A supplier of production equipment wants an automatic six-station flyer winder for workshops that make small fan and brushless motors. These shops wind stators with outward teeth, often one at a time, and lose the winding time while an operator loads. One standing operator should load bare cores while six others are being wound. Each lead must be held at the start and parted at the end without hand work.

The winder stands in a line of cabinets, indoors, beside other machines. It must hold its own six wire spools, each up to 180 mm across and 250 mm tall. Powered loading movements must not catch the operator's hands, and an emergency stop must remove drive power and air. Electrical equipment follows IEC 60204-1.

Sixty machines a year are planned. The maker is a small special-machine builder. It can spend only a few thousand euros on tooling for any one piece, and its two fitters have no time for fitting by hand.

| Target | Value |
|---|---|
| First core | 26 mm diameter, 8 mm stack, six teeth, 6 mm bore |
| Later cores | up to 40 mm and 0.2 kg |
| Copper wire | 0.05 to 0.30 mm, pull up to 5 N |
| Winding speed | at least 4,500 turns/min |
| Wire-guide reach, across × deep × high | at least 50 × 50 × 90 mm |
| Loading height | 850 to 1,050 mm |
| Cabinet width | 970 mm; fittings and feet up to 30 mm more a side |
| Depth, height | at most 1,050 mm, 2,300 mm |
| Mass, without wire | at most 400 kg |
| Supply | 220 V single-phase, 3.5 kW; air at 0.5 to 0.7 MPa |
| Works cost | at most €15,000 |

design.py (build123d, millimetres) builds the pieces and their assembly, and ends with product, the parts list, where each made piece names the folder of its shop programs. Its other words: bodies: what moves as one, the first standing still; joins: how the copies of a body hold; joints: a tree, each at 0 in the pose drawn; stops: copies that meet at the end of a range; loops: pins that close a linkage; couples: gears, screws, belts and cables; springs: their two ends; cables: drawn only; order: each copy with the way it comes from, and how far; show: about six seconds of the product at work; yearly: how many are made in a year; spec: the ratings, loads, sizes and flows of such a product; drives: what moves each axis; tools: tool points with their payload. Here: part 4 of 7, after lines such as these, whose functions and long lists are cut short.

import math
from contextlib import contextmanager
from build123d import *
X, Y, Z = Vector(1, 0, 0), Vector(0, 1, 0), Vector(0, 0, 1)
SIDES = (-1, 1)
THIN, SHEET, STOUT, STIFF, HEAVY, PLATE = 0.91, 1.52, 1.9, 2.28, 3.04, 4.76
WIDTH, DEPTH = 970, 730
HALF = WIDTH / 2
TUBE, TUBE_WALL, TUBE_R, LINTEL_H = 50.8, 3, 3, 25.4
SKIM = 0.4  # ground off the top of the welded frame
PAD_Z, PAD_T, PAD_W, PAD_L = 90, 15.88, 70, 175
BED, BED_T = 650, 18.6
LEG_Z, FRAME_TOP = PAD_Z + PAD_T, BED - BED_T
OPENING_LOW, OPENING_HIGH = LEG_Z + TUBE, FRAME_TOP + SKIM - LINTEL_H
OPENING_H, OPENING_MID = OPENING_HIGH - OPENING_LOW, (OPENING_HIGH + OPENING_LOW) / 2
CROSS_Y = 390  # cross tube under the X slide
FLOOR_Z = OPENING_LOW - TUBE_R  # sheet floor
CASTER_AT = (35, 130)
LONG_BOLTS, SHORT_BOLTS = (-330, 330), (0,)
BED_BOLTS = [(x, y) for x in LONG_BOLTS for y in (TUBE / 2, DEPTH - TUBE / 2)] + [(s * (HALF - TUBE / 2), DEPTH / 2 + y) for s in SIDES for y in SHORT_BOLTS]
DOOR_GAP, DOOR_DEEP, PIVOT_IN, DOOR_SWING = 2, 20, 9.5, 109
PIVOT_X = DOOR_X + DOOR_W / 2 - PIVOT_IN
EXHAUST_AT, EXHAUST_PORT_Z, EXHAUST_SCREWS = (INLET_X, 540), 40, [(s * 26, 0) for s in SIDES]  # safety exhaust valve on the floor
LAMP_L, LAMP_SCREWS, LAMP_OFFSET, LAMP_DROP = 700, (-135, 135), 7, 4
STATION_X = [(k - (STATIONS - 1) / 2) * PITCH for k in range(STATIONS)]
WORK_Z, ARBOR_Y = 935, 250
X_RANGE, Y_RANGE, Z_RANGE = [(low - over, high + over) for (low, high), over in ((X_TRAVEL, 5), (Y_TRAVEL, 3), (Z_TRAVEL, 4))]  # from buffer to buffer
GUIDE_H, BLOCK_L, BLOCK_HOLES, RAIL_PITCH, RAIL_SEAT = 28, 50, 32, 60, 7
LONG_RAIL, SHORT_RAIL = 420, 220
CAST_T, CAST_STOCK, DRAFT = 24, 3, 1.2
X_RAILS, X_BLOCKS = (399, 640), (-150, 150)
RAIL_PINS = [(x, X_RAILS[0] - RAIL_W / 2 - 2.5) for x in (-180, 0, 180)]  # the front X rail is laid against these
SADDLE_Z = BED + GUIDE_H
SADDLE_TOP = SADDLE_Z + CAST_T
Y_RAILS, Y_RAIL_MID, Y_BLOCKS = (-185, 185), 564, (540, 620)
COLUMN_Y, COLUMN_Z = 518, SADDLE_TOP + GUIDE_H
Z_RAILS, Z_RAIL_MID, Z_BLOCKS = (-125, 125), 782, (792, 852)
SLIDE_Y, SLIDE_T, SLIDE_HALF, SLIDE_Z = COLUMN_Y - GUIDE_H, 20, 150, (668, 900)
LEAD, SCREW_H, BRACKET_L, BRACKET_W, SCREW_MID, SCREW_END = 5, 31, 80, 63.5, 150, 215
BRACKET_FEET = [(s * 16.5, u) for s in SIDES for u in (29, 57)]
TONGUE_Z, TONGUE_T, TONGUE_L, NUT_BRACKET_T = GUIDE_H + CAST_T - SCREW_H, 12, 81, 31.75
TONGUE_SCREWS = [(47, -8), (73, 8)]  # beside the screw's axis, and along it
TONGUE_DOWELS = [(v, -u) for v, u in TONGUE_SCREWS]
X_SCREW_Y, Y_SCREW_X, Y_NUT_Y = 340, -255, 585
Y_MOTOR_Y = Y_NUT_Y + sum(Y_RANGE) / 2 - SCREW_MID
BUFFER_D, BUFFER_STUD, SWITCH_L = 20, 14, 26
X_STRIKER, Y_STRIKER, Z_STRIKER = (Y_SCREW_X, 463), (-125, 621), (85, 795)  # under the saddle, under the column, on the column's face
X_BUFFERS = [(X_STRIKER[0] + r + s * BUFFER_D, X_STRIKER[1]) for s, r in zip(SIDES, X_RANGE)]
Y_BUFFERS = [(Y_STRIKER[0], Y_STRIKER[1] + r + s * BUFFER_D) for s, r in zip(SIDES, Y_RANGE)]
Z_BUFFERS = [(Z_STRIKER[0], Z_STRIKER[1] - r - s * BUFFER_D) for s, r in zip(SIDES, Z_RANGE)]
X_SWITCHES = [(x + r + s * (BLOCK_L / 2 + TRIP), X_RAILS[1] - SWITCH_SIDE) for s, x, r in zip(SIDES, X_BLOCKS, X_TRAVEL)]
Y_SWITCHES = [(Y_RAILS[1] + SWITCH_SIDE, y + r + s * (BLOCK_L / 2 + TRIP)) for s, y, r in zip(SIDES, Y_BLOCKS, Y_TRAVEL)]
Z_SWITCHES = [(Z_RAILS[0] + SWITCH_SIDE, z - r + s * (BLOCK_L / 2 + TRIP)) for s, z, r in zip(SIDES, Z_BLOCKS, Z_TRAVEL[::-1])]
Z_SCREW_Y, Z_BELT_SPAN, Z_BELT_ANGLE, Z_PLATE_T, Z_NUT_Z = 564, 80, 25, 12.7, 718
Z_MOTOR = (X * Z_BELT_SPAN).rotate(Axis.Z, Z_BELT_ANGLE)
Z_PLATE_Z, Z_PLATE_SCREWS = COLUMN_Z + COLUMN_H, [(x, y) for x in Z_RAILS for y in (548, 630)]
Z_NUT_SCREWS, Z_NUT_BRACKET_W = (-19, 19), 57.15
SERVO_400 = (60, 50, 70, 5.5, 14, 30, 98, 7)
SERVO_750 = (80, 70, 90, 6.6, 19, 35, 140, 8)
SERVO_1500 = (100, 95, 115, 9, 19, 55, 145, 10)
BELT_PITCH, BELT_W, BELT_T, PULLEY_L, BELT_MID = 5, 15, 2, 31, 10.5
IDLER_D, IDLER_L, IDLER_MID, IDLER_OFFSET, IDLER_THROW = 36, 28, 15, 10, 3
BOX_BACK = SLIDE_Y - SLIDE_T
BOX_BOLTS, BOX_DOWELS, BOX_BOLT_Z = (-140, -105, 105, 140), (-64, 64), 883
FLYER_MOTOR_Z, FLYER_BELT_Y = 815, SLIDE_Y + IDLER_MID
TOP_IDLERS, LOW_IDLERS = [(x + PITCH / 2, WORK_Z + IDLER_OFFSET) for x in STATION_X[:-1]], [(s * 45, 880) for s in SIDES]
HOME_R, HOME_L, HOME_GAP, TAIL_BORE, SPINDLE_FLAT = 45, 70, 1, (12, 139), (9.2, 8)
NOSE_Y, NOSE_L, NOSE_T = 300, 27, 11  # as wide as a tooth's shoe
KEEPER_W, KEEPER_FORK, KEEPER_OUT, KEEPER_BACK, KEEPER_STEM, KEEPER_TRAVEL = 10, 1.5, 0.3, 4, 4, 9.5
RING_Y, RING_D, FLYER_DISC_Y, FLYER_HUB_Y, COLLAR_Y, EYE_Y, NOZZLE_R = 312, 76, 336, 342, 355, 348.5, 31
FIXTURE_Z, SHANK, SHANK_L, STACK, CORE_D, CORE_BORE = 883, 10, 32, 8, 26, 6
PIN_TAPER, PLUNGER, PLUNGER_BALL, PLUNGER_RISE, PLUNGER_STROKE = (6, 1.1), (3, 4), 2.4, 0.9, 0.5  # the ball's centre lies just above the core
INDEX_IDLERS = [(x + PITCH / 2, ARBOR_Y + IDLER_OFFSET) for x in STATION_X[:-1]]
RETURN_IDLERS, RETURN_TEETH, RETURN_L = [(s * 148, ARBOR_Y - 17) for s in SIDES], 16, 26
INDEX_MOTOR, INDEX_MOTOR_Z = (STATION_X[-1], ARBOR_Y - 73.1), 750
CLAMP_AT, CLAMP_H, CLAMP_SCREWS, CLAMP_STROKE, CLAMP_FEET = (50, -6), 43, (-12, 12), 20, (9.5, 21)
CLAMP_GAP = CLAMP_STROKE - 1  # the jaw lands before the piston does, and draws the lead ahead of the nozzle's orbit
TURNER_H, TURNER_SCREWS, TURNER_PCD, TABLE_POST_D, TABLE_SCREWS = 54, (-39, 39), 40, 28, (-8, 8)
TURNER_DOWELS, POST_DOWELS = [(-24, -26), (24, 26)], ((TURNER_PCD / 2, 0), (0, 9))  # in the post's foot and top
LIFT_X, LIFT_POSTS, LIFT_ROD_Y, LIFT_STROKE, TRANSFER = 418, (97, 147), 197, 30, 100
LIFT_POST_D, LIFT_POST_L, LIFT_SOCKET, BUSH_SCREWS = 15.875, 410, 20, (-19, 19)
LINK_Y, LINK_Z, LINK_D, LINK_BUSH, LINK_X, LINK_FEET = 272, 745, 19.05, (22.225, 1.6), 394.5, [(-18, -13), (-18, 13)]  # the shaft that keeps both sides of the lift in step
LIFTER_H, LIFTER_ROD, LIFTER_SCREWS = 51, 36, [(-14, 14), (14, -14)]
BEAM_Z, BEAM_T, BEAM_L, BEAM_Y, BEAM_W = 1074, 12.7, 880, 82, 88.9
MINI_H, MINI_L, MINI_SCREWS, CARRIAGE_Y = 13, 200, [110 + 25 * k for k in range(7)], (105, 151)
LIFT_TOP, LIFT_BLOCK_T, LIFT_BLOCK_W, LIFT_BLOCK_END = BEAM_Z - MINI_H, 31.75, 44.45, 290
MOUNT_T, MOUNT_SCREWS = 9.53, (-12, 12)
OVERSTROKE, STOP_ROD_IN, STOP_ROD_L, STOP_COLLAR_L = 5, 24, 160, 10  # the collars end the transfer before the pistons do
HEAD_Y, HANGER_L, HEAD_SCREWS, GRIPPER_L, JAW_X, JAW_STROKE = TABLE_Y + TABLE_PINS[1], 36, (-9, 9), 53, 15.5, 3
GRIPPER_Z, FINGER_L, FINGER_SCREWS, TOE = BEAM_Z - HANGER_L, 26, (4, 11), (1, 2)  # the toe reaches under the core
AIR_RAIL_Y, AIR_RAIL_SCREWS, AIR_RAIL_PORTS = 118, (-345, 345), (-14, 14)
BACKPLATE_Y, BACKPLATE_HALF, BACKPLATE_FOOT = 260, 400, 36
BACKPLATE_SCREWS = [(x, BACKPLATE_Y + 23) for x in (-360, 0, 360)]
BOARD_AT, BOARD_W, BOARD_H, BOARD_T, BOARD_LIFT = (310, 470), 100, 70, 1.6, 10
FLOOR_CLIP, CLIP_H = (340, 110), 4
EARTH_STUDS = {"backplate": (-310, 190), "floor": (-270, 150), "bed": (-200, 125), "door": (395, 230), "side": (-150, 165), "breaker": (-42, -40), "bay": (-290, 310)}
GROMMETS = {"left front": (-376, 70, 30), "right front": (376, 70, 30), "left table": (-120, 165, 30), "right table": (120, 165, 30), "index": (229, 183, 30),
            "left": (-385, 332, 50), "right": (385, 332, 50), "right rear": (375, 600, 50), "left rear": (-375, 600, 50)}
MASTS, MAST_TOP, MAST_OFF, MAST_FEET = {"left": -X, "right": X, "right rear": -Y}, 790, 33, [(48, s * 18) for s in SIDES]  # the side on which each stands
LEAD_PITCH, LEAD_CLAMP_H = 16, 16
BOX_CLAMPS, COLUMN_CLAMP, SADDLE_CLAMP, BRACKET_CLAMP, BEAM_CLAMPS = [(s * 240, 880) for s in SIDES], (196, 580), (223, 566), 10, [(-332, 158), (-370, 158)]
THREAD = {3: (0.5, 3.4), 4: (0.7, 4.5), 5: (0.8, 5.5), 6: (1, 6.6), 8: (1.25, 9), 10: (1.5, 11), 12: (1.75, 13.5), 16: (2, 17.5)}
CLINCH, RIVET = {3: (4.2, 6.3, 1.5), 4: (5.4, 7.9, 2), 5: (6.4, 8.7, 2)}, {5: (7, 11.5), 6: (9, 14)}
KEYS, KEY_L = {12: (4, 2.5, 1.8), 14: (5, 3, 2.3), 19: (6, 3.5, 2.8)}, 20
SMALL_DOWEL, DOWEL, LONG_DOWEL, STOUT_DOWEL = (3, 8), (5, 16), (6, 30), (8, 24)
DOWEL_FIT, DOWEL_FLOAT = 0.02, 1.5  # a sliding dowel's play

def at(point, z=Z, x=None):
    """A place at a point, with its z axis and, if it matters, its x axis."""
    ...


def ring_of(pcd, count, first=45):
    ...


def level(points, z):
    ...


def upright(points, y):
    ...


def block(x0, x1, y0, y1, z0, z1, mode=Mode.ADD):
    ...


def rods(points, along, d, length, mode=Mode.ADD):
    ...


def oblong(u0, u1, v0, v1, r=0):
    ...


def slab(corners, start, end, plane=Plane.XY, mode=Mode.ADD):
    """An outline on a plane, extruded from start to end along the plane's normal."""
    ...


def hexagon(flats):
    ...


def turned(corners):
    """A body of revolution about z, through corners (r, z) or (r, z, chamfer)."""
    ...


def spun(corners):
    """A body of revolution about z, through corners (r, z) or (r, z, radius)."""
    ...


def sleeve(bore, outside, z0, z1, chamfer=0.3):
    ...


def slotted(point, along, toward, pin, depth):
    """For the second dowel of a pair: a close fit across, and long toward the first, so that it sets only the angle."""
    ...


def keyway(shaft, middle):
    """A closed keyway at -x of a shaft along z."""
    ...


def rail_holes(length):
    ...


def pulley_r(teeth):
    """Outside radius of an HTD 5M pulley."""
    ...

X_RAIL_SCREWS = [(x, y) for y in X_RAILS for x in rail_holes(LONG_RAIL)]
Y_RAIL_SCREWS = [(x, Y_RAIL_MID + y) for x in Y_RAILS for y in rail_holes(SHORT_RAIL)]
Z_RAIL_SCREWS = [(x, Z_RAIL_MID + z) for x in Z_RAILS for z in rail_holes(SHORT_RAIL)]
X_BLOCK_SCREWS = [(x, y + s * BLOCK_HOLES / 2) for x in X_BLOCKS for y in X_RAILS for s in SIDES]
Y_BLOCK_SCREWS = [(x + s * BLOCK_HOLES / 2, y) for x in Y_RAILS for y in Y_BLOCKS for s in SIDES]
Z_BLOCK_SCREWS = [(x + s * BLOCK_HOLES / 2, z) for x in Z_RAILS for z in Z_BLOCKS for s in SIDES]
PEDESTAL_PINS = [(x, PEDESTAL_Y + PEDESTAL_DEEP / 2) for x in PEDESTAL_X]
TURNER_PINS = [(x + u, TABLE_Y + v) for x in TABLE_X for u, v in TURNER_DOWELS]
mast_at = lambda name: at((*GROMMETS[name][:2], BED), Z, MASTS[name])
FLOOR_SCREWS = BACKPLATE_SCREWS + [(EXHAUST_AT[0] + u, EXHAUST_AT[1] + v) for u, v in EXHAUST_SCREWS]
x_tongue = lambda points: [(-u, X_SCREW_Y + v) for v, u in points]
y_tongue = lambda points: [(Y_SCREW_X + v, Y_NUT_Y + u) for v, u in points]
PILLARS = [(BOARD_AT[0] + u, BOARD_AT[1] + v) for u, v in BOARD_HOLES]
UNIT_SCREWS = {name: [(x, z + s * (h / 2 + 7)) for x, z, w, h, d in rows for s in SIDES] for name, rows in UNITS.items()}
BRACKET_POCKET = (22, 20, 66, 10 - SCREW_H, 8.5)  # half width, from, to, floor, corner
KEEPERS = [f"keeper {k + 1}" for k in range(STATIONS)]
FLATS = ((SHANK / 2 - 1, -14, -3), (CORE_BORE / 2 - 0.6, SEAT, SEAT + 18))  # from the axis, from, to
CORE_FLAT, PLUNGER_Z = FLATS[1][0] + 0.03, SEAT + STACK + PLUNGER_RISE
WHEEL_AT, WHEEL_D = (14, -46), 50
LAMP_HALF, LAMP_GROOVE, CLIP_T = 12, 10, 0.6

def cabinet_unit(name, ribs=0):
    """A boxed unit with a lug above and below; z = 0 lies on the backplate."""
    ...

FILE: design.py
def make_mains_filter():
    return cabinet_unit("Mains filter")


def make_safety_relay():
    return cabinet_unit("Safety relay")


def make_two_hand_relay():
    return cabinet_unit("Two hand relay")


def make_earth_lug():
    with BuildPart() as part:
        slab([(-5, -5, 4), (16, -3, 1), (16, 3, 1), (-5, 5, 4)], 0, 1)
        block(8, 16, -2.5, 2.5, 1, 5)
        rods([(0, 0, 0)], Z, 4.3, 1, Mode.SUBTRACT)
    return part.part


def make_earth_stud():
    """Weld stud; the lug seats on its bare flange."""
    with BuildPart() as part:
        turned([(0, 0), (6, 0), (6, 1), (2, 1), (2, 8, 0.3), (0, 8)])
    return part.part


def make_cable_clip():
    with BuildPart() as part:
        block(-8, 8, -8, 8, 0, 1)
        block(-4, 4, -3.5, 3.5, 1, CLIP_H + 3)
        rods([(-4, 0, CLIP_H)], X, 3.6, 8, Mode.SUBTRACT)
    return part.part


def clinch_nut(size):
    """z = 0 is the back of the sheet, and its knurled shank lies toward -z."""
    hole, body, high = CLINCH[size]
    with BuildPart() as part:
        turned([(size / 2, -1.8), (hole / 2, -1.8), (hole / 2, 0), (body / 2, 0), (body / 2, high, 0.3), (size / 2, high)])
    return part.part


def make_clinch_nut_m3():
    return clinch_nut(3)


def make_clinch_nut_m4():
    return clinch_nut(4)


def make_clinch_nut_m5():
    return clinch_nut(5)


def rivet_nut(size):
    """z = 0 is its flush head."""
    hole, long = RIVET[size]
    with BuildPart() as part:
        turned([(size / 2, 0), (hole / 2 + 1, 0), (hole / 2, -1), (hole / 2, -long, 0.4), (size / 2, -long)])
    return part.part


def make_rivet_nut_m5():
    return rivet_nut(5)


def make_rivet_nut_m6():
    return rivet_nut(6)


def make_key():
    """z = 0 lies on the floor of the keyway."""
    wide = KEYS[12][0]
    with BuildPart() as part:
        with BuildSketch():
            SlotOverall(KEY_L - 0.1, wide)
        extrude(amount=wide)
    return part.part


def make_toothed_washer():
    with BuildPart() as part:
        with BuildSketch():
            Circle(4)
            Circle(2.15, mode=Mode.SUBTRACT)
            with PolarLocations(4, 8):
                Rectangle(1.8, 1.2, mode=Mode.SUBTRACT)
        extrude(amount=0.5)
    return part.part


def make_board_pillar():
    with BuildPart() as part:
        slab(hexagon(5.5), 0, BOARD_LIFT)
        rods([(0, 0, 0)], -Z, 3, 5)
        rods([(0, 0, BOARD_LIFT)], -Z, 3, 6, Mode.SUBTRACT)
    return part.part


# ---------------------------------------------------------------- bought: motion parts

def servo(sizes):
    """z = 0 is the flange's face and the shaft points to +z; the two sockets are at +y."""
    side, pilot, pcd, hole, shaft, _, length, ear = sizes
    h, neck = side / 2, pcd / 2 * math.sqrt(0.5) - hole * 0.85
    with BuildPart() as part:
        slab(oblong(-h, h, -h, h, 3), -length, 0)
        for s in SIDES:
            for t in SIDES:
                block(s * neck, s * h, t * neck, t * h, -length, -ear, Mode.SUBTRACT)
        rods([(0, 0, 0)], Z, pilot - 0.02, 3)
        block(-10, 10, h, h + 12, 4 - length, 20 - length)
        block(-12, 12, h, h + 12, 30 - length, 50 - length)
        rods(level(ring_of(pcd, 4), 0), -Z, hole, ear, Mode.SUBTRACT)
        rods([(0, 0, 3)], -Z, shaft + 0.04, 43, Mode.SUBTRACT)
    return part.part


def servo_shaft(sizes):
    shaft, length = sizes[4:6]
    with BuildPart() as part:
        turned([(0, -40), (shaft / 2, -40), (shaft / 2, length, 0.5), (0, length)])
        wide, deep, _ = KEYS[shaft]
        block(deep - wide - shaft / 2, 0, -wide / 2, wide / 2, 8, length - 2)  # key
    return part.part


def make_servo_400():
    return servo(SERVO_400)


def make_servo_400_shaft():
    return servo_shaft(SERVO_400)


def make_servo_750():
    return servo(SERVO_750)


def make_servo_750_shaft():
    return servo_shaft(SERVO_750)


def make_servo_1500():
    return servo(SERVO_1500)


def make_servo_1500_shaft():
    return servo_shaft(SERVO_1500)


def rail_section(half, high, groove, play=0):
    side = [(half + play, -play), (half + play, groove - 1.5), (half - 1.5 + play, groove), (half + play, groove + 1.5), (half + play, high + play)]
    return side + [(-u, v) for u, v in side[::-1]]


def guide_rail(length):
    """Size 20 profile rail along x."""
    spots = [(x, 0, 15.5) for x in rail_holes(length)]
    with BuildPart() as part:
        slab(rail_section(10, 15.5, 11), -length / 2, length / 2, Plane.YZ)
        rods(spots, -Z, 6, 15.5, Mode.SUBTRACT)
        rods(spots, -Z, 9.5, 15.5 - RAIL_SEAT, Mode.SUBTRACT)
    return part.part


def make_long_rail():
    return guide_rail(LONG_RAIL)


def make_short_rail():
    return guide_rail(SHORT_RAIL)


def make_guide_block():
    with BuildPart() as part:
        block(-BLOCK_L / 2, BLOCK_L / 2, -21, 21, 6, GUIDE_H - 1)
        block(-14.5, 14.5, -21, 21, 6, GUIDE_H)
        slab(rail_section(10, 15.5, 11, 0.04), -BLOCK_L / 2, BLOCK_L / 2, Plane.YZ, Mode.SUBTRACT)
        rods([(0, s * BLOCK_HOLES / 2, GUIDE_H) for s in SIDES], -Z, 5, 7.5, Mode.SUBTRACT)
    return part.part


def make_mini_rail():
    """Size 12 miniature rail along x, from its front end."""
    spots = [(y - BEAM_Y, 0, 8) for y in MINI_SCREWS]
    with BuildPart() as part:
        slab(rail_section(6, 8, 5.5), 0, MINI_L, Plane.YZ)
        rods(spots, -Z, 3.5, 8, Mode.SUBTRACT)
        rods(spots, -Z, 6, 4.5, Mode.SUBTRACT)
    return part.part


def make_mini_carriage():
    with BuildPart() as part:
        block(-22.5, 22.5, -13.5, 13.5, 3, MINI_H)
        slab(rail_section(6, 8, 5.5, 0.04), -22.5, 22.5, Plane.YZ, Mode.SUBTRACT)
        rods([(u, v, MINI_H) for u in (-10, 10) for v in (-10, 10)], -Z, 3, 4.5, Mode.SUBTRACT)
    return part.part


def make_buffer():
    with BuildPart() as part:
        turned([(0, -BUFFER_STUD), (5, -BUFFER_STUD, 0.8), (5, 0), (BUFFER_D / 2, 0), (BUFFER_D / 2, 20, 1), (0, 20)])
        slab(hexagon(8), 14, 20, mode=Mode.SUBTRACT)
    return part.part


def make_limit_switch():
    """Its end at +x senses a guide block's edge as this comes level with its middle."""
    with BuildPart() as part:
        block(-SWITCH_L / 2, SWITCH_L / 2, -5, 5, 0, 14)
        rods([(0, 0, 0)], Z, 3.4, 14, Mode.SUBTRACT)
    return part.part


def make_home_switch():
    """z = 0 is its sensing face; the lead leaves its tail."""
    with BuildPart() as part:
        turned([(0, 0), (4, 0, 0.5), (4, HOME_L, 0.5), (0, HOME_L)])
    return part.part


#             journal, body, body length, flange side, flange thickness, bolt circle, screw
SUPPORT_12, SUPPORT_15 = (12, 36, 17, 44, 10, 44, 4), (15, 40, 17, 52, 15, 50, 5)
#          screw, drive end, from, to, nut body, nut length, flange, bolt circle, bolt; from the support's seat
SCREW_16 = (16, 10, -44, SCREW_END - BRACKET_L, 28, 42, 48, 38, 5)
SCREW_20 = (20, 12, -56, Z_PLATE_Z - Z_NUT_Z + 26, 36, 51, 58, 47, 6)
Z_PULLEY_Z = Z_PLATE_Z + SUPPORT_15[2] + 8.7


def screw_support(sizes):
    """Flanged pair of angular-contact bearings; z = 0 is its seat."""
    journal, body, long, side, thick, pcd, screw = sizes
    with BuildPart() as part:
        slab(oblong(-side / 2, side / 2, -side / 2, side / 2, 5), 0, thick)
        rods([(0, 0, 0)], -Z, body - 0.02, long)
        rods([(0, 0, -long)], Z, journal + 7.06, long + thick, Mode.SUBTRACT)
        rods(level(ring_of(pcd, 4), 0), Z, THREAD[screw][1], thick, Mode.SUBTRACT)
    return part.part


def support_ring(sizes):
    with BuildPart() as part:
        turned([(sizes[0] / 2, -sizes[2]), (sizes[0] / 2 + 3.5, -sizes[2]), (sizes[0] / 2 + 3.5, sizes[4]), (sizes[0] / 2, sizes[4])])
    return part.part


def make_support_12():
    return screw_support(SUPPORT_12)


def make_support_12_ring():
    return support_ring(SUPPORT_12)


def make_support_15():
    return screw_support(SUPPORT_15)


def make_support_15_ring():
    return support_ring(SUPPORT_15)


def ball_screw(sizes, support, keyed=False):
    d, end, start, stop = sizes[:4]
    journal, thread, shoulder = support[0] / 2, -support[2] - 8.7, support[4]
    with BuildPart() as part:
        turned([(0, start), (end / 2, start, 0.5), (end / 2, thread), (journal, thread), (journal, shoulder), (d / 2, shoulder), (d / 2, stop, 1), (0, stop)])
        if keyed:
            keyway(end, thread - PULLEY_L / 2)
    return part.part


def ball_nut(sizes):
    """z = 0 is the flange's seat; the body lies toward -z."""
    d, (body, long, rim, pcd, bolt) = sizes[0], sizes[4:]
    with BuildPart() as part:
        turned([(d / 2 + 0.02, 10 - long), (body / 2 - 0.01, 10 - long, 0.5), (body / 2 - 0.01, 0), (rim / 2, 0), (rim / 2, 10), (d / 2 + 0.02, 10)])
        block(-rim, rim, 4 - rim / 2, rim / 2 - 4, -long, 10, Mode.INTERSECT)
        rods(level(ring_of(pcd, 4), 0), Z, THREAD[bolt][1], 10, Mode.SUBTRACT)
    return part.part


def make_ball_screw_16():
    return ball_screw(SCREW_16, SUPPORT_12)


def make_ball_nut_16():
    return ball_nut(SCREW_16)


def make_ball_screw_20():
    return ball_screw(SCREW_20, SUPPORT_15, True)


def make_ball_nut_20():
    return ball_nut(SCREW_20)


def make_coupling():
    """Clamp-type disc coupling; z = 0 is the motor's face."""
    with BuildPart() as part:
        turned([(7, 17), (14.5, 17, 0.5), (14.5, 30), (12, 30), (12, 38), (14.5, 38), (14.5, 51, 0.5), (5, 51), (5, 33), (7, 33)])
        block(-7 - KEYS[14][2], 0, -KEYS[14][0] / 2, KEYS[14][0] / 2, 17, 33, Mode.SUBTRACT)
    return part.part


PULLEY_SCREW_Z = PULLEY_L - 5.5


def pulley(teeth, bore, keyed=False):
    """HTD 5M pulley for a 15 mm belt; its hub is at +z and its set screw at +x."""
    r, b, wide = pulley_r(teeth), bore / 2, 2 * BELT_MID
    with BuildPart() as part:
        turned([(b, 0), (r + 3, 0), (r + 3, 1.5), (r, 1.5), (r, wide - 1.5), (r + 3, wide - 1.5), (r + 3, wide), (b + 5.5, wide), (b + 5.5, PULLEY_L - 1), (b + 2.5, PULLEY_L - 1), (b + 2.5, PULLEY_L), (b, PULLEY_L)])
        rods(level(ring_of(2 * r - 1.2, teeth, 0), 1.5), Z, 3, wide - 3, Mode.SUBTRACT)
        rods([(0, 0, PULLEY_SCREW_Z)], X, 4, b + 6, Mode.SUBTRACT)
        if keyed:
            key, _, deep = KEYS[bore]
            block(-b - deep, 0, -key / 2, key / 2, 0, PULLEY_L, Mode.SUBTRACT)
    return part.part


#                             teeth, bore, keyed
PULLEYS = {"Spindle pulley": (24, 20, False), "Flyer motor pulley": (40, 19, True), "Arbor pulley": (24, 15, False), "Index pulley": (60, 12, True),
           "Index motor pulley": (20, 14, True), "Z screw pulley": (24, 12, True), "Z motor pulley": (24, 19, True)}


def make_spindle_pulley():
    return pulley(*PULLEYS["Spindle pulley"])


def make_flyer_motor_pulley():
    return pulley(*PULLEYS["Flyer motor pulley"])


def make_arbor_pulley():
    return pulley(*PULLEYS["Arbor pulley"])


def make_index_pulley():
    return pulley(*PULLEYS["Index pulley"])


def make_index_motor_pulley():
    return pulley(*PULLEYS["Index motor pulley"])


def make_z_screw_pulley():
    return pulley(*PULLEYS["Z screw pulley"])


def make_z_motor_pulley():
    return pulley(*PULLEYS["Z motor pulley"])

def make_idler_axle():
    """Turned by its flats about the off-centre bolt, it tensions the belt."""
    with BuildPart() as part:
        turned([(0, 0), (9.5, 0), (9.5, 4), (7.5, 4), (7.5, IDLER_L - 2), (9.5, IDLER_L - 2), (9.5, IDLER_L), (0, IDLER_L)])
        block(-10, 10, -8.5, 8.5, 0, IDLER_L, Mode.INTERSECT)
        rods([(IDLER_THROW, 0, 0)], Z, 6.4, IDLER_L, Mode.SUBTRACT)
    return part.part


def make_idler():
    with BuildPart() as part:
        turned([(7.52, 4.3), (IDLER_D / 2, 4.3, 0.5), (IDLER_D / 2, IDLER_L - 3.2, 0.3), (7.52, IDLER_L - 3.2)])
    return part.part


def make_return_axle():
    with BuildPart() as part:
        turned([(2.7, 0), (7, 0), (7, 6), (5, 6), (5, RETURN_L - 1), (7, RETURN_L - 1), (7, RETURN_L), (2.7, RETURN_L)])
    return part.part


def make_return_idler():
    """Toothed; a pair holds the arbor belt's return run 8 off the four middle pulleys."""
    r = pulley_r(RETURN_TEETH)
    with BuildPart() as part:
        sleeve(10.04, 2 * r, 6.2, RETURN_L - 1.2)
        rods(level(ring_of(2 * r - 1.2, RETURN_TEETH, 0), 0), Z, 3, RETURN_L, Mode.SUBTRACT)
    return part.part


def belt_face(wheels, back):
    """The room inside a belt's toothed face or its back. wheels: (x, y, radius) counter-clockwise; the back runs on a negative radius."""
    rims = [(Vector(x, y), r + back * BELT_T) for x, y, r in wheels]
    normals = []
    for (a, ra), (b, rb) in zip(rims, rims[1:] + rims[:1]):
        way, lean = (b - a).normalized(), (ra - rb) / (b - a).length
        normals.append(way * lean + way.cross(Z) * math.sqrt(1 - lean * lean))
    with BuildSketch() as face:
        with BuildLine():
            for k, (centre, r) in enumerate(rims):
                (onward, r_on), arrive, leave = rims[(k + 1) % len(rims)], normals[k - 1], normals[k]
                TangentArc(centre + arrive * r, centre + leave * r, tangent=Z.cross(arrive))
                Line(centre + leave * r, onward + leave * r_on)
        make_face()
    return face.sketch


def belt(wheels):
    with BuildPart() as part:
        extrude(belt_face(wheels, 1), amount=BELT_W / 2, both=True)
        extrude(belt_face(wheels, 0), amount=BELT_W, both=True, mode=Mode.SUBTRACT)
    return part.part


def snake(idlers):
    """The six station pulleys from right to left, with idlers between them."""
    wheels = [(x, 0, pulley_r(24)) for x in STATION_X] + [(x, IDLER_OFFSET, -IDLER_D / 2 - BELT_T) for x, _ in idlers]
    return sorted(wheels, reverse=True)


def make_flyer_belt():
    left, right = [(x, z - WORK_Z, -IDLER_D / 2 - BELT_T) for x, z in LOW_IDLERS]
    return belt(snake(TOP_IDLERS) + [left, (0, FLYER_MOTOR_Z - WORK_Z, pulley_r(40)), right])


def make_arbor_belt():
    return belt(snake(INDEX_IDLERS) + [(x, y - ARBOR_Y, pulley_r(RETURN_TEETH)) for x, y in RETURN_IDLERS])


def make_index_belt():
    return belt([(0, 0, pulley_r(PULLEYS["Index pulley"][0])), (0, INDEX_MOTOR[1] - ARBOR_Y, pulley_r(PULLEYS["Index motor pulley"][0]))])


def make_z_belt():
    return belt([(0, 0, pulley_r(24)), (Z_MOTOR.X, Z_MOTOR.Y, pulley_r(24))])


def eyelet(d, long):
    with BuildPart() as part:
        spun([(d / 2 - 1.2, -long, 0.9), (d / 2 - 0.02, -long), (d / 2 - 0.02, 0), (d / 2 + 1.2, 0), (d / 2 + 1.2, 1.5, 0.4), (d / 2 - 1.2, 1.5, 1.8)])
    return part.part


def make_tail_eyelet():
    return eyelet(TAIL_BORE[0], 6)


def make_hub_eyelet():
    return eyelet(4, 6.5)


def make_spindle_eyelet():
    """A tube with rounded mouths that reaches into the spindle's bore, so that the wire turns on ceramic."""
    with BuildPart() as part:
        spun([(0.8, -8.5, 1), (1.98, -8.5), (1.98, 0), (0.8, 0, 1)])
    return part.part


def make_nozzle():
    """Both mouths are rounded and polished; z = 0 lies on the back of the flyer's disc."""
    tip = NOSE_Y + 1 - FLYER_HUB_Y
    with BuildPart() as part:
        spun([(0.4, tip, 0.7), (1.48, tip, 0.3), (1.48, 0), (2.5, 0), (2.5, 2, 0.2), (0.4, 2, 1.8)])
    return part.part


def make_core():
    """A bare six-tooth stator with a flat in its bore; a tooth lies on the flat's side."""
    with BuildPart() as part:
        with BuildSketch():
            Circle(CORE_D / 2)
            Circle(CORE_D / 2 - 1.5, mode=Mode.SUBTRACT)
            with PolarLocations(CORE_D / 2, 6, start_angle=30):
                Rectangle(5, 2, mode=Mode.SUBTRACT)
            with PolarLocations(CORE_D / 4, 6):
                Rectangle(CORE_D / 2 - 1, 3)
            Circle(5.5)
            Circle(CORE_BORE / 2, mode=Mode.SUBTRACT)
            with Locations((CORE_FLAT + 1, 0)):
                Rectangle(2, 5)
        extrude(amount=STACK)
    return part.part


BALL_IN = FLATS[1][0] - CORE_FLAT + math.sqrt((PLUNGER_BALL / 2) ** 2 - PLUNGER_RISE ** 2)  # its centre behind the plunger's mouth, as it bears on the core's edge


def make_ball_plunger():
    """z = 0 is its mouth."""
    r, floor = PLUNGER_BALL / 2 + 0.02, -BALL_IN - PLUNGER_BALL / 2 - PLUNGER_STROKE
    with BuildPart() as part:
        turned([(0, -PLUNGER[1]), (PLUNGER[0] / 2, -PLUNGER[1], 0.2), (PLUNGER[0] / 2, 0), (r - 0.2, 0), (r, -0.35), (r, floor), (0, floor)])
    return part.part


def make_plunger_ball():
    with BuildPart() as part:
        with Locations((0, 0, -BALL_IN)):
            Sphere(PLUNGER_BALL / 2)
    return part.part


def make_turner():
    """Rack-and-pinion rotary actuator with end stops; its base has a locating hole and a locating slot."""
    seats, (first, second) = [(x, 0, 37) for x in TURNER_SCREWS], [Vector(*p) for p in TURNER_DOWELS]
    with BuildPart() as part:
        slab(oblong(-58, 58, -32, 32, 3), 0, 37)
        rods([(-68, y, 20) for y in (-16, 16)], X, 10, 10)
        rods([(58, y, 20) for y in (-16, 16)], X, 10, 10)
        rods([(0, 0, 37)], -Z, 30.06, 30, Mode.SUBTRACT)
        rods(seats, -Z, 6.6, 37, Mode.SUBTRACT)
        rods(seats, -Z, 11, 12, Mode.SUBTRACT)
        rods([first], Z, DOWEL[0] + DOWEL_FIT, 7, Mode.SUBTRACT)
        slotted(second, Z, first - second, DOWEL, 7)
        for s in SIDES:
            block(s * 6, s * 30, 32, 36, 18, 23)  # a reed switch for each end
    return part.part


def make_turner_table():
    with BuildPart() as part:
        turned([(0, 7), (15, 7), (15, 37.1), (30, 37.1), (30, TURNER_H, 0.5), (10, TURNER_H), (10, TURNER_H - 4), (0, TURNER_H - 4)])
        rods(level(ring_of(TURNER_PCD, 4), TURNER_H), -Z, 5, 10, Mode.SUBTRACT)
        rods([(*POST_DOWELS[0], TURNER_H)], -Z, DOWEL[0] + 0.02, 10, Mode.SUBTRACT)
    return part.part


def make_ball_bushing():
    with BuildPart() as part:
        slab([(-17, -8, 8), (-5, -24, 4), (5, -24, 4), (17, -8, 8), (17, 8, 8), (5, 24, 4), (-5, 24, 4), (-17, 8, 8)], 0, 6)
        rods([(0, 0, 0)], Z, 28, 70)
        rods([(0, 0, 0)], Z, LIFT_POST_D + 0.04, 70, Mode.SUBTRACT)
        rods([(0, v, 0) for v in BUSH_SCREWS], Z, 4.5, 6, Mode.SUBTRACT)
    return part.part


def barrel(bore, rod, top, stroke, end):
    """The room for a piston that is drawn at the end of its stroke, its face at top."""
    rods([(0, 0, top)], -Z, bore + 0.06, stroke + 6, Mode.SUBTRACT)
    rods([(0, 0, top)], Z, rod + 0.06, end - top, Mode.SUBTRACT)


def piston(bore, rod, top, shoulder, stud, stud_long):
    with BuildPart() as part:
        turned([(0, top - 6), (bore / 2, top - 6), (bore / 2, top), (rod / 2, top), (rod / 2, shoulder), (stud / 2, shoulder), (stud / 2, shoulder + stud_long, 0.3), (0, shoulder + stud_long)])
    return part.part


def make_lift_cylinder():
    with BuildPart() as part:
        slab(oblong(-20, 20, -20, 20, 4), 0, LIFTER_H)
        rods([(0, 20, z) for z in (12, 40)], Y, 10, 10)
        barrel(25, 12, LIFTER_H - 7, LIFT_STROKE, LIFTER_H)
        rods(level(LIFTER_SCREWS, 0), Z, 5.5, LIFTER_H, Mode.SUBTRACT)
    return part.part


def make_lift_piston():
    return piston(25, 12, LIFTER_H - 7, LIFTER_H + LIFTER_ROD, 6, 12)


PUSHER_Y, PUSHER_L = LIFT_BLOCK_END + MOUNT_T, 150


def make_transfer_cylinder():
    """z = 0 is the shoulder behind its threaded nose; the ports are at +x."""
    with BuildPart() as part:
        turned([(0, -PUSHER_L), (10.5, -PUSHER_L, 1), (10.5, 0), (8, 0), (8, 14, 0.8), (0, 14)])
        rods([(9, 0, z) for z in (-8, 10 - PUSHER_L)], X, 8, 11)
        barrel(16, 7, -16, TRANSFER + 2 * OVERSTROKE, 14)
    return part.part


def make_transfer_piston():
    return piston(16, 7, -16 - OVERSTROKE, PUSHER_Y - BEAM_Y - BEAM_W, 6, 12)


def make_stop_collar():
    """Its urethane face is z = 0."""
    with BuildPart() as part:
        sleeve(6, 15, 0, STOP_COLLAR_L)
        block(-0.5, 0.5, 0, 8, 3, STOP_COLLAR_L, Mode.SUBTRACT)
    return part.part


def make_link_bush():
    """z = 0 is its flange's seat."""
    d, rim = LINK_BUSH
    with BuildPart() as part:
        turned([(LINK_D / 2 + 0.03, -PLATE, 0.3), (d / 2, -PLATE, 0.3), (d / 2, 0), (d / 2 + 3.2, 0), (d / 2 + 3.2, rim), (LINK_D / 2 + 0.03, rim, 0.3)])
    return part.part


CLAMP_PORT, CLAMP_REACH = (0, 26, CLAMP_H - 16), CLAMP_H + PLATE + HEAVY + CLAMP_GAP


def make_clamp_cylinder():
    with BuildPart() as part:
        block(-10.5, 10.5, -16, 16, 0, CLAMP_H)
        rods([CLAMP_PORT], -Y, 8, 10)
        barrel(16, 6, CLAMP_H - 11, CLAMP_STROKE, CLAMP_H)
        rods([(0, v, CLAMP_H) for v in CLAMP_SCREWS], -Z, 3, 10, Mode.SUBTRACT)
    return part.part


def make_clamp_piston():
    return piston(16, 6, CLAMP_H - 11, CLAMP_REACH, 4, 5)


GRIPPER_PORTS, GRIPPER_LEAD = (-12, -33), (18, -7, -40)


def jaw_tee(play):
    return [(2.5 + play, -GRIPPER_L), (2.5 + play, 3 - GRIPPER_L - play), (4 + play, 3 - GRIPPER_L - play), (4 + play, 7 - GRIPPER_L + play),
            (-4 - play, 7 - GRIPPER_L + play), (-4 - play, 3 - GRIPPER_L - play), (-2.5 - play, 3 - GRIPPER_L - play), (-2.5 - play, -GRIPPER_L)]


def make_gripper():
    """Parallel gripper; it hangs from z = 0."""
    with BuildPart() as part:
        block(-15, 15, -11.5, 11.5, 10 - GRIPPER_L, 0)
        block(-19, 19, -6, 6, -GRIPPER_L, 10 - GRIPPER_L)
        rods([(15, 0, z) for z in GRIPPER_PORTS], X, 8, 10)
        slab(jaw_tee(0.04), 3.5 - JAW_STROKE, JAW_X, Plane.YZ, Mode.SUBTRACT)
        slab(jaw_tee(0.04), -JAW_X, JAW_STROKE - 3.5, Plane.YZ, Mode.SUBTRACT)
        rods([(x, 0, 0) for x in HEAD_SCREWS], -Z, 4, 8, Mode.SUBTRACT)
        rods([(0, 0, 0)], -Z, DOWEL[0] + 0.02, 6, Mode.SUBTRACT)
        block(15, GRIPPER_LEAD[0], -9.5, -4.5, -42, -8)  # reed switches for open and shut
    return part.part


FINGER_TOP = -GRIPPER_L - 0.5


def make_gripper_jaw():
    with BuildPart() as part:
        slab(jaw_tee(0), 3.5, JAW_X, Plane.YZ)
        block(JAW_X - 5, JAW_X, -2.5, 2.5, -GRIPPER_L - 1, -GRIPPER_L)
        block(JAW_X - 5, JAW_X, -4, 4, FINGER_TOP - 14, FINGER_TOP)
        rods([(JAW_X, 0, FINGER_TOP - v) for v in FINGER_SCREWS], -X, 3, 5, Mode.SUBTRACT)
    return part.part


AIR_RAIL_HALF, AIR_RAIL_FLOAT = AIR_RAIL_SCREWS[1] + 10, 2.5


def make_air_rail():
    with BuildPart() as part:
        block(-AIR_RAIL_HALF, AIR_RAIL_HALF, -12, 12, 0, 16)
        rods([(x + u, 0, 0) for x in STATION_X for u in AIR_RAIL_PORTS], -Z, 8, BEAM_T + 2)
        rods([(BEAM_CLAMPS[0][0] + s * LEAD_PITCH / 2, 12, LEAD_CLAMP_H / 2) for s in SIDES], Y, 10, 10)
        rods([(AIR_RAIL_SCREWS[0], 0, 0)], Z, THREAD[4][1], 16, Mode.SUBTRACT)
        with BuildSketch(Plane(origin=(AIR_RAIL_SCREWS[1], 0, 0))):  # the far screw sits in a slot
            SlotCenterToCenter(AIR_RAIL_FLOAT, THREAD[4][1])
        extrude(amount=16, mode=Mode.SUBTRACT)
    return part.part


# ---------------------------------------------------------------- putting it together

PLACES, BODIES, JOINS, JOINTS, COUPLES, DRIVES, STOPS, SCREWS = {}, {"frame": []}, [], [], [], [], [], {}
SPRINGS, LOOPS = [], []
ORDER = [[]]
FRONT, REAR = -Y, Y  # the z axes of pieces that face forward or to the rear


def listed(v):
    return [round(c, 4) + 0.0 for c in Vector(v)]


def copy_of(piece, place, body):
    PLACES.setdefault(piece, []).append(place)
    name = f"{piece}-{len(PLACES[piece])}"
    BODIES.setdefault(body, []).append(name)
    return name


def step(names, way, travel, **how):
    ORDER[-1].append({"put": names, **({"from": listed(way), "travel": travel} if way is not None else {}), **how})


def fit_all(piece, places, way=Z, travel=100, body="frame", join=None, **how):
    """Puts copies in, from the side named. join: (how, the copies that they are joined to)."""
    names = [copy_of(piece, place, body) for place in places]
    step(names, way, travel, **how)
    JOINS.extend([name, other, join[0]] for name in names for other in (join[1:] if join else ()))
    return names


def fit(piece, place, way=Z, travel=100, body="frame", join=None, **how):
    return fit_all(piece, [place], way, travel, body, join, **how)[0]


def fit_unit(parts, way=Z, travel=100):
    """A bought unit: (piece, place, body) for each of its parts."""
    names = [copy_of(*part) for part in parts]
    step(names, way, travel)
    return names


@contextmanager
def built_aside(name, way=Z, travel=200, path=None):
    ORDER.append([])
    yield
    steps = ORDER.pop()
    ORDER[-1].append({"group": name, "steps": steps})
    step(["@" + name], None if path else way, travel, **({"path": [listed(p) for p in path]} if path else {}))


def by_way_of(*moves):
    return {"way": None, "path": [listed(move) for move in moves]}


def screw(kind, size, length, points, along, body="frame", then=()):
    """Screws whose heads bear at the points, driven along a direction; then: their further way out."""
    name, out = f"{kind} screw M{size}x{length}", -Vector(along)
    points = [Vector(p) - out * 0.1 for p in points] if kind == "Countersunk" else points
    SCREWS[name] = (kind, size, length)
    return fit_all(name, [at(p, out) for p in points], body=body, **(by_way_of(out * (length + 2), *then) if then else {"way": out, "travel": length + 2}))


def carried(place, points):
    return [(place * Location(p)).position for p in points]


def axis_of(place, way=Z):
    return (place * Location(way)).position - place.position


def joint(name, kind, on, moves, point, axis, span=None, **how):
    JOINTS.append({"name": name, "type": kind, "on": on, "moves": moves, "at": listed(point), "axis": listed(axis), **({"range": list(span)} if span else {}), **how})


def drive(name, by, rated, peak, speed, **how):
    DRIVES.append({"joint": name, "by": list(by), "rated": rated, "peak": peak, "speed": speed, **how})


def moves(names, value):
    return {name: value for name in names}


def slot_piece(piece, point, normal, slot, **how):
    """A hammer nut or block: into the slot, then a quarter turn."""
    return fit(piece, at(point, normal, slot), normal, 20, turn={"at": listed(point), "axis": listed(normal), "angle": 90}, **how)


def slot_strip_on(piece, profile_copy, point, normal, along):
    fit(piece, at(point, along, normal), normal, 20, join=("snap", profile_copy))


def fit_clinch_nuts(size, points, behind, host):
    """points: on the back of the sheet."""
    fit_all(f"Clinch nut M{size}", [at(p, behind) for p in points], behind, 6, join=("crimp", host))


def fit_dowels(pin, points, along, proud, host, body="frame"):
    """Pressed into a face at the points, until they stand so far proud of it."""
    out = -Vector(along)
    return fit_all(f"Dowel {pin[0]}x{pin[1]}", [at(Vector(p) + out * proud, along) for p in points], out, pin[1] + 2, body, ("press", host))


def fit_lead_clamp(piece, place, body):
    fit(piece, place, axis_of(place), 20, body)
    screw("Cap", 4, 25, carried(place, [(0, 0, LEAD_CLAMP_H)]), -axis_of(place), body)


def fit_lamp(place, length, body="frame"):
    """place: midway between the screws of its two clips."""
    seats = [place * Location((x, 0, 0)) for x in LAMP_SCREWS]
    clips = fit_all("Lamp clip", seats, -Z, 20, body)
    screw("Button", 5, length, [seat.position - Z * CLIP_T for seat in seats], Z, body)
    fit("Lamp", place * Location((0, LAMP_OFFSET, 0)), body=body, join=("snap", *clips), **by_way_of(-Z * 10, axis_of(place, Y) * 60))


def fit_earth_stud(place, host, body="frame"):
    fit("Earth stud", place, axis_of(place), 20, body, ("weld", host))


def fit_earth_lug(place, body="frame", then=()):
    for piece, z in (("Earth lug", 1), ("Toothed washer", 2), ("Nut M4", 2.5)):
        fit(piece, place * Location((0, 0, z)), body=body, **by_way_of(axis_of(place) * 60, *then))


def fit_key(place, body):
    """place: the middle of a keyed pulley on its 12 mm shaft."""
    fit("Key", place * at((KEYS[12][1] - 6, 0, 0), -X, Z), -axis_of(place, X), 10, body)


def fit_belt(piece, place, body="frame"):
    return fit(piece, place, None, body=body, in_place="threaded")


def fit_pulley(piece, place, body, way):
    """Its set screw, like every screw on a turning part, is set with thread-locker."""
    name = fit(piece, place, way, 45, body)
    screw("Set", 4, 5, carried(place, [(PULLEYS[piece][1] / 2 + 5, 0, PULLEY_SCREW_Z)]), -axis_of(place, X), body)
    return name


def fit_bearing(kind, place, way, travel, shaft=None, housing=None, bodies=()):
    inner, outer = fit_unit([(f"{kind} bearing inner", place, bodies[0]), (f"{kind} bearing outer", place, bodies[1])], way, travel)
    JOINS.extend([ring, seat, "press"] for ring, seat in ((inner, shaft), (outer, housing)) if seat)
    return inner, outer


def fit_servo(piece, sizes, place, body, rotor, size, length, travel=70, then=()):
    names = fit_unit([(piece, place, body), (piece + " shaft", place, rotor)], -axis_of(place), travel)
    screw("Cap", size, length, carried(place, level(ring_of(sizes[2], 4), -sizes[7])), axis_of(place), body, then)
    return names


def fit_idler(name, place, body, bolt):
    roller = fit_unit([("Idler axle", place, body), ("Idler", place, name)], axis_of(place), 30)[1]
    screw("Cap", 6, bolt, carried(place, [(IDLER_THROW, 0, IDLER_L)]), -axis_of(place), body)
    joint(name, "hinge", body, name, place.position, axis_of(place))
    return roller


def belted(follows, leads, wheel, leader, belt_copy, **how):
    COUPLES.append({"follows": follows, "drive": leads, "between": [wheel, leader], "belt": belt_copy, **how})


def build_frame():
    """MIG welded and powder coated; its top is then ground flat for the bed."""
    lx, ly = HALF - TUBE / 2, (TUBE / 2, DEPTH - TUBE / 2)
    sill_z, lintel_z = LEG_Z + TUBE / 2, FRAME_TOP + SKIM - LINTEL_H / 2
    corners = [(s, t) for s in SIDES for t in SIDES]  # t is -1 in front
    y_of = lambda t: ly[t > 0]
    pads = {(s, t): fit("Corner pad", at((s * HALF, DEPTH * (t > 0), PAD_Z + PAD_T / 2), Z * s * t, X * -s)) for s, t in corners}
    legs = {(s, t): fit("Leg", at((s * lx, y_of(t), (LEG_Z + FRAME_TOP) / 2)), join=("weld", pads[s, t])) for s, t in corners}
    long_rail = lambda piece, t, z: fit(piece, at((0, y_of(t), z), X * -t, Y * -t), Y * t, 80, join=("weld", legs[-1, t], legs[1, t]))
    short_rail = lambda piece, s, z: fit(piece, at((s * lx, DEPTH / 2, z), -Y, X), X * s, 80, join=("weld", legs[s, -1], legs[s, 1]))
    long_sills = {t: long_rail("Long sill", t, sill_z) for t in SIDES}
    short_sills = {s: short_rail("Short sill", s, sill_z) for s in SIDES}
    with built_aside("floor", Z, 520):
        floor = fit("Floor", at((0, 0, FLOOR_Z)), join=("weld", *long_sills.values(), *short_sills.values()))
        fit_clinch_nuts(4, level(FLOOR_SCREWS, FLOOR_Z - STOUT), -Z, floor)
        fit_earth_stud(at((*EARTH_STUDS["floor"], FLOOR_Z)), floor)
    long_lintels = {t: long_rail("Long lintel", t, lintel_z) for t in SIDES}
    short_lintels = {s: short_rail("Short lintel", s, lintel_z) for s in SIDES}
    fit("Cross tube", at((0, CROSS_Y, lintel_z), X, Y), join=("weld", *short_lintels.values()))
    inset = SHEET + PLATE / 2
    for up, z, longs, shorts in ((1, OPENING_LOW, long_sills, short_sills), (-1, OPENING_HIGH, long_lintels, short_lintels)):
        for s in SIDES:
            fit("Side strip", at((s * (HALF - inset), DEPTH / 2, z), X * up, Y), X * s, 30, join=("weld", shorts[s]))
        fit("Rear strip", at((0, DEPTH - inset, z), Y * -up, X), Y, 30, join=("weld", longs[1]))
    mullion = fit("Mullion", at((0, DOOR_DEEP + PLATE, OPENING_MID), FRONT), -Y, 60, join=("weld", long_sills[-1], long_lintels[-1]))
    for (x, y), tube in zip(BED_BOLTS, [long_lintels[t] for _ in LONG_BOLTS for t in SIDES] + [short_lintels[s] for s in SIDES]):
        fit("Rivet nut M6", at((x, y, FRAME_TOP)), Z, 20, join=("crimp", tube))
    for z, up, tube in ((OPENING_LOW, Z, long_sills[-1]), (OPENING_HIGH, -Z, long_lintels[-1])):
        fit_all("Rivet nut M5", [at((s * PIVOT_X, PIVOT_IN, z), up) for s in SIDES], up, 20, join=("crimp", tube))
    for s, t in corners:
        foot = at((s * lx, y_of(t), 0))
        with built_aside(f"foot {s} {t}", -Z, 50):
            fit_unit([("Foot", foot, "frame"), ("Foot pad", foot, "frame")])
            fit("Foot nut", foot * Location((0, 0, PAD_Z - 8)), Z, 60)
        fork = at((s * (HALF - CASTER_AT[0]), DEPTH * (t > 0) - t * CASTER_AT[1], PAD_Z), Z, X * t)
        fit_unit([("Caster fork", fork, "frame"), ("Caster wheel", fork * at((0, *WHEEL_AT), X), "frame")], -Z, 30)
    with built_aside("backplate", Z, 520):
        plate = fit("Backplate", at((0, BACKPLATE_Y, FLOOR_Z)))
        fit_clinch_nuts(4, upright([p for row in UNIT_SCREWS.values() for p in row], BACKPLATE_Y + STOUT), Y, plate)
        fit_clinch_nuts(3, upright(PILLARS, BACKPLATE_Y + STOUT), Y, plate)
        fit_earth_stud(at(upright([EARTH_STUDS["backplate"]], BACKPLATE_Y)[0], FRONT), plate)
    screw("Button", 4, 8, level(BACKPLATE_SCREWS, FLOOR_Z + STOUT), -Z)
    valve = at((*EXHAUST_AT, FLOOR_Z))
    fit("Exhaust valve", valve, Z, 520)
    screw("Button", 4, 8, carried(valve, level(EXHAUST_SCREWS, 2)), -Z)
    with built_aside("bed", Z, 100):
        bed = fit("Bed", at((0, 0, BED)))
        fit_earth_stud(at((*EARTH_STUDS["bed"], FRAME_TOP), -Z, -Y), bed)
    screw("Countersunk", 6, 30, level(BED_BOLTS, BED), -Z)
    screw("Button", 4, 8, level(BACKPLATE_SCREWS, FRAME_TOP - STOUT), Z, then=(-Z * 70, Y * 500))
    fit_dowels(DOWEL, level(RAIL_PINS + TURNER_PINS, BED), -Z, 5, bed)
    fit_dowels(STOUT_DOWEL, level(PEDESTAL_PINS, BED), -Z, STOUT_DOWEL[1] / 2, bed)
    for name, (x, y, _) in GROMMETS.items():
        fit(f"{name.capitalize()} entry", at((x, y, BED)), Z, 30, join=("snap", bed))
        if name in MASTS:
            mast = fit("Cable mast", mast_at(name), Z, 30)
            screw("Cap", 5, 12, carried(mast_at(name), level(MAST_FEET, HEAVY)), -Z)
            fit(f"{name.capitalize()} mast entry", at((x, y, MAST_TOP)), Z, 20, join=("snap", mast))
    return legs, mullion


def build_guides(piece, rails, blocks, screws, normal, rail_body, block_body, reach):
    """Two rails with their screws; the blocks slide on from the nearer end."""
    fit_all(piece, rails, normal, 40, rail_body)
    screw("Cap", 5, 16, screws, -normal, rail_body)
    for place, end in blocks:
        fit("Guide block", place, axis_of(place, X) * end, reach, block_body)


def build_stops(buffers, switches, normal, along, body):
    names = fit_all("Buffer", [at(p, normal) for p in buffers], normal, 30, body)
    fit_all("Limit switch", [at(p, normal, along) for p in switches], normal, 30, body)
    screw("Cap", 3, 20, [Vector(p) + normal * 14 for p in switches], -normal, body)
    return names


def build_ball_screw(name, size, seat, nut_at, base, slide):
    """Screw, nut, support and locknut; seat is the support's place."""
    sizes, support = (SCREW_16, SUPPORT_12) if size == 16 else (SCREW_20, SUPPORT_15)
    way, rotor = axis_of(seat), f"{name} screw"
    shaft, ball_nut_copy = fit_unit([(f"Ball screw {size}", seat, rotor), (f"Ball nut {size}", nut_at, slide)], axis_of(nut_at), 240)
    screw("Cap", sizes[8], 20, carried(nut_at, level(ring_of(sizes[7], 4), 10)), -axis_of(nut_at), slide)
    fit_unit([(f"Support {support[0]}", seat, base), (f"Support {support[0]} ring", seat, rotor)], -way, 70)
    fit(f"Locknut M{support[0]}", seat * at((0, 0, -support[2]), -Z), -way, 50, rotor)
    joint(rotor, "hinge", base, rotor, seat.position, way)
    COUPLES.append({"follows": rotor, "drive": name, "ratio": 360 / LEAD * (1 if name != "Y" else -1), "between": [shaft, ball_nut_copy], "unit": True})
    return shaft


def build_feed(name, place, nut_u, base, slide):
    """The X or Y drive: bracket, screw, coupling and motor. place: the motor's face."""
    way, seat = axis_of(place), place * Location((0, 0, BRACKET_L))
    with built_aside(f"{name} drive", Z, 120):
        fit("Motor bracket", place, body=base)
        with built_aside(f"{name} screw", way, 60):
            fit("Nut bracket", place * Location((0, 0, nut_u)), body=slide)
            shaft = build_ball_screw(name, 16, seat, place * Location((0, 0, nut_u + NUT_BRACKET_T / 2)), base, slide)
        screw("Cap", 4, 16, carried(seat, level(ring_of(SUPPORT_12[5], 4), SUPPORT_12[4])), -way, base)
    screw("Cap", 6, 20, carried(place, [(v, BRACKET_POCKET[3], u) for v, u in BRACKET_FEET]), -Z, base)
    screw("Cap", 8, 30, carried(place, [(-v, TONGUE_Z + TONGUE_T, nut_u + u) for v, u in TONGUE_SCREWS]), -Z, slide)
    coupling = fit("Coupling", place, -way, 60, f"{name} screw", ("clamp", shaft))
    motor = fit_servo("Servo 400", SERVO_400, place, base, f"{name} screw", 5, 16, 40, [-way * 110])
    JOINS.append([coupling, motor[1], "clamp"])
    drive(name, motor, 1430, 4300, 200)  # 1.27 N m on a 5 mm lead at 90 %


def build_stack():
    build_guides("Long rail", [at((0, y, BED)) for y in X_RAILS], [(at((x, y, BED)), s) for s, x in zip(SIDES, X_BLOCKS) for y in X_RAILS],
                 level(X_RAIL_SCREWS, BED + RAIL_SEAT), Z, "frame", "saddle", 100)
    buffers, strikers = {"X": build_stops(level(X_BUFFERS, BED), level(X_SWITCHES, BED), Z, Y, "frame")}, {}
    with built_aside("saddle", Z, 100):
        saddle = fit("Saddle", at((0, 0, SADDLE_Z)), body="saddle")
        strikers["X"] = fit("Buffer", at((*X_STRIKER, SADDLE_Z), -Z), -Z, 30, "saddle")
        fit_dowels(STOUT_DOWEL, level(x_tongue(TONGUE_DOWELS), SADDLE_TOP), -Z, TONGUE_T, saddle, "saddle")
    screw("Cap", 5, 30, level(X_BLOCK_SCREWS, SADDLE_TOP), -Z, "saddle")
    joint("X", "slide", "frame", "saddle", (0, sum(X_RAILS) / 2, SADDLE_Z), X, X_RANGE)
    build_feed("X", at((SCREW_MID, X_SCREW_Y, BED + SCREW_H), -X, -Y), SCREW_MID, "frame", "saddle")

    build_guides("Short rail", [at((x, Y_RAIL_MID, SADDLE_TOP), Z, Y) for x in Y_RAILS], [(at((x, y, SADDLE_TOP), Z, Y), s) for s, y in zip(SIDES, Y_BLOCKS) for x in Y_RAILS],
                 level(Y_RAIL_SCREWS, SADDLE_TOP + RAIL_SEAT), Z, "saddle", "column", 130)
    buffers["Y"] = build_stops(level(Y_BUFFERS, SADDLE_TOP), level(Y_SWITCHES, SADDLE_TOP), Z, -X, "saddle")
    fit_lead_clamp("Switch lead clamp", at((*SADDLE_CLAMP, SADDLE_TOP), Z, Y), "saddle")
    with built_aside("column", Z, 100):
        column = fit("Column", at((0, COLUMN_Y, COLUMN_Z)), body="column")
        strikers["Y"] = fit("Buffer", at((*Y_STRIKER, COLUMN_Z), -Z), -Z, 30, "column")
        strikers["Z"] = fit("Buffer", at((Z_STRIKER[0], COLUMN_Y, Z_STRIKER[1]), FRONT), -Y, 30, "column")
        fit_dowels(STOUT_DOWEL, level(y_tongue(TONGUE_DOWELS), COLUMN_Z + CAST_T), -Z, TONGUE_T, column, "column")
    screw("Cap", 5, 30, level(Y_BLOCK_SCREWS, COLUMN_Z + CAST_T), -Z, "column")
    fit_lead_clamp("Motor lead clamp", at((*COLUMN_CLAMP, COLUMN_Z + CAST_T)), "column")
    joint("Y", "slide", "saddle", "column", (0, Y_NUT_Y, COLUMN_Z), Y, Y_RANGE, after=moves(KEEPERS, KEEPER_TRAVEL))  # the keepers give way to the cores
    build_feed("Y", at((Y_SCREW_X, Y_MOTOR_Y, SADDLE_TOP + SCREW_H), Y, -X), Y_NUT_Y - Y_MOTOR_Y, "saddle", "column")
    fit_lead_clamp("Motor lead clamp", at((Y_SCREW_X, Y_MOTOR_Y + BRACKET_CLAMP, SADDLE_TOP + 2 * SCREW_H)), "saddle")

    with built_aside("Z slide", path=[-Y * 14, Z * 300]):
        slide = fit("Z slide", at((0, SLIDE_Y, FLYER_MOTOR_Z), FRONT), body="head")
        build_guides("Short rail", [at((x, SLIDE_Y, Z_RAIL_MID), REAR, Z) for x in Z_RAILS], [(at((x, SLIDE_Y, z), REAR, Z), s) for s, z in zip(SIDES, Z_BLOCKS) for x in Z_RAILS],
                     upright(Z_RAIL_SCREWS, SLIDE_Y + RAIL_SEAT), Y, "head", "column", 160)
        buffers["Z"] = build_stops(upright(Z_BUFFERS, SLIDE_Y), upright(Z_SWITCHES, SLIDE_Y), Y, -X, "head")
        fit_dowels(LONG_DOWEL, [(x, BOX_BACK, BOX_BOLT_Z) for x in BOX_DOWELS], Y, LONG_DOWEL[1] / 2, slide, "head")
        fit("Z nut bracket", at((0, Z_SCREW_Y, Z_NUT_Z)), Y, 40, "head")
        screw("Cap", 8, 25, [(x, BOX_BACK + 9, Z_NUT_Z + NUT_BRACKET_T / 2) for x in Z_NUT_SCREWS], Y, "head")
    screw("Cap", 5, 30, upright(Z_BLOCK_SCREWS, COLUMN_Y + CAST_T), -Y, "column")
    joint("Z", "slide", "column", "head", (0, COLUMN_Y, sum(Z_BLOCKS) / 2), Z, Z_RANGE)
    for name, span in (("X", X_RANGE), ("Y", Y_RANGE), ("Z", Z_RANGE)):
        STOPS.extend({"joint": name, "at": end, "between": [buffer, strikers[name]]} for end, buffer in zip(span, buffers[name]))
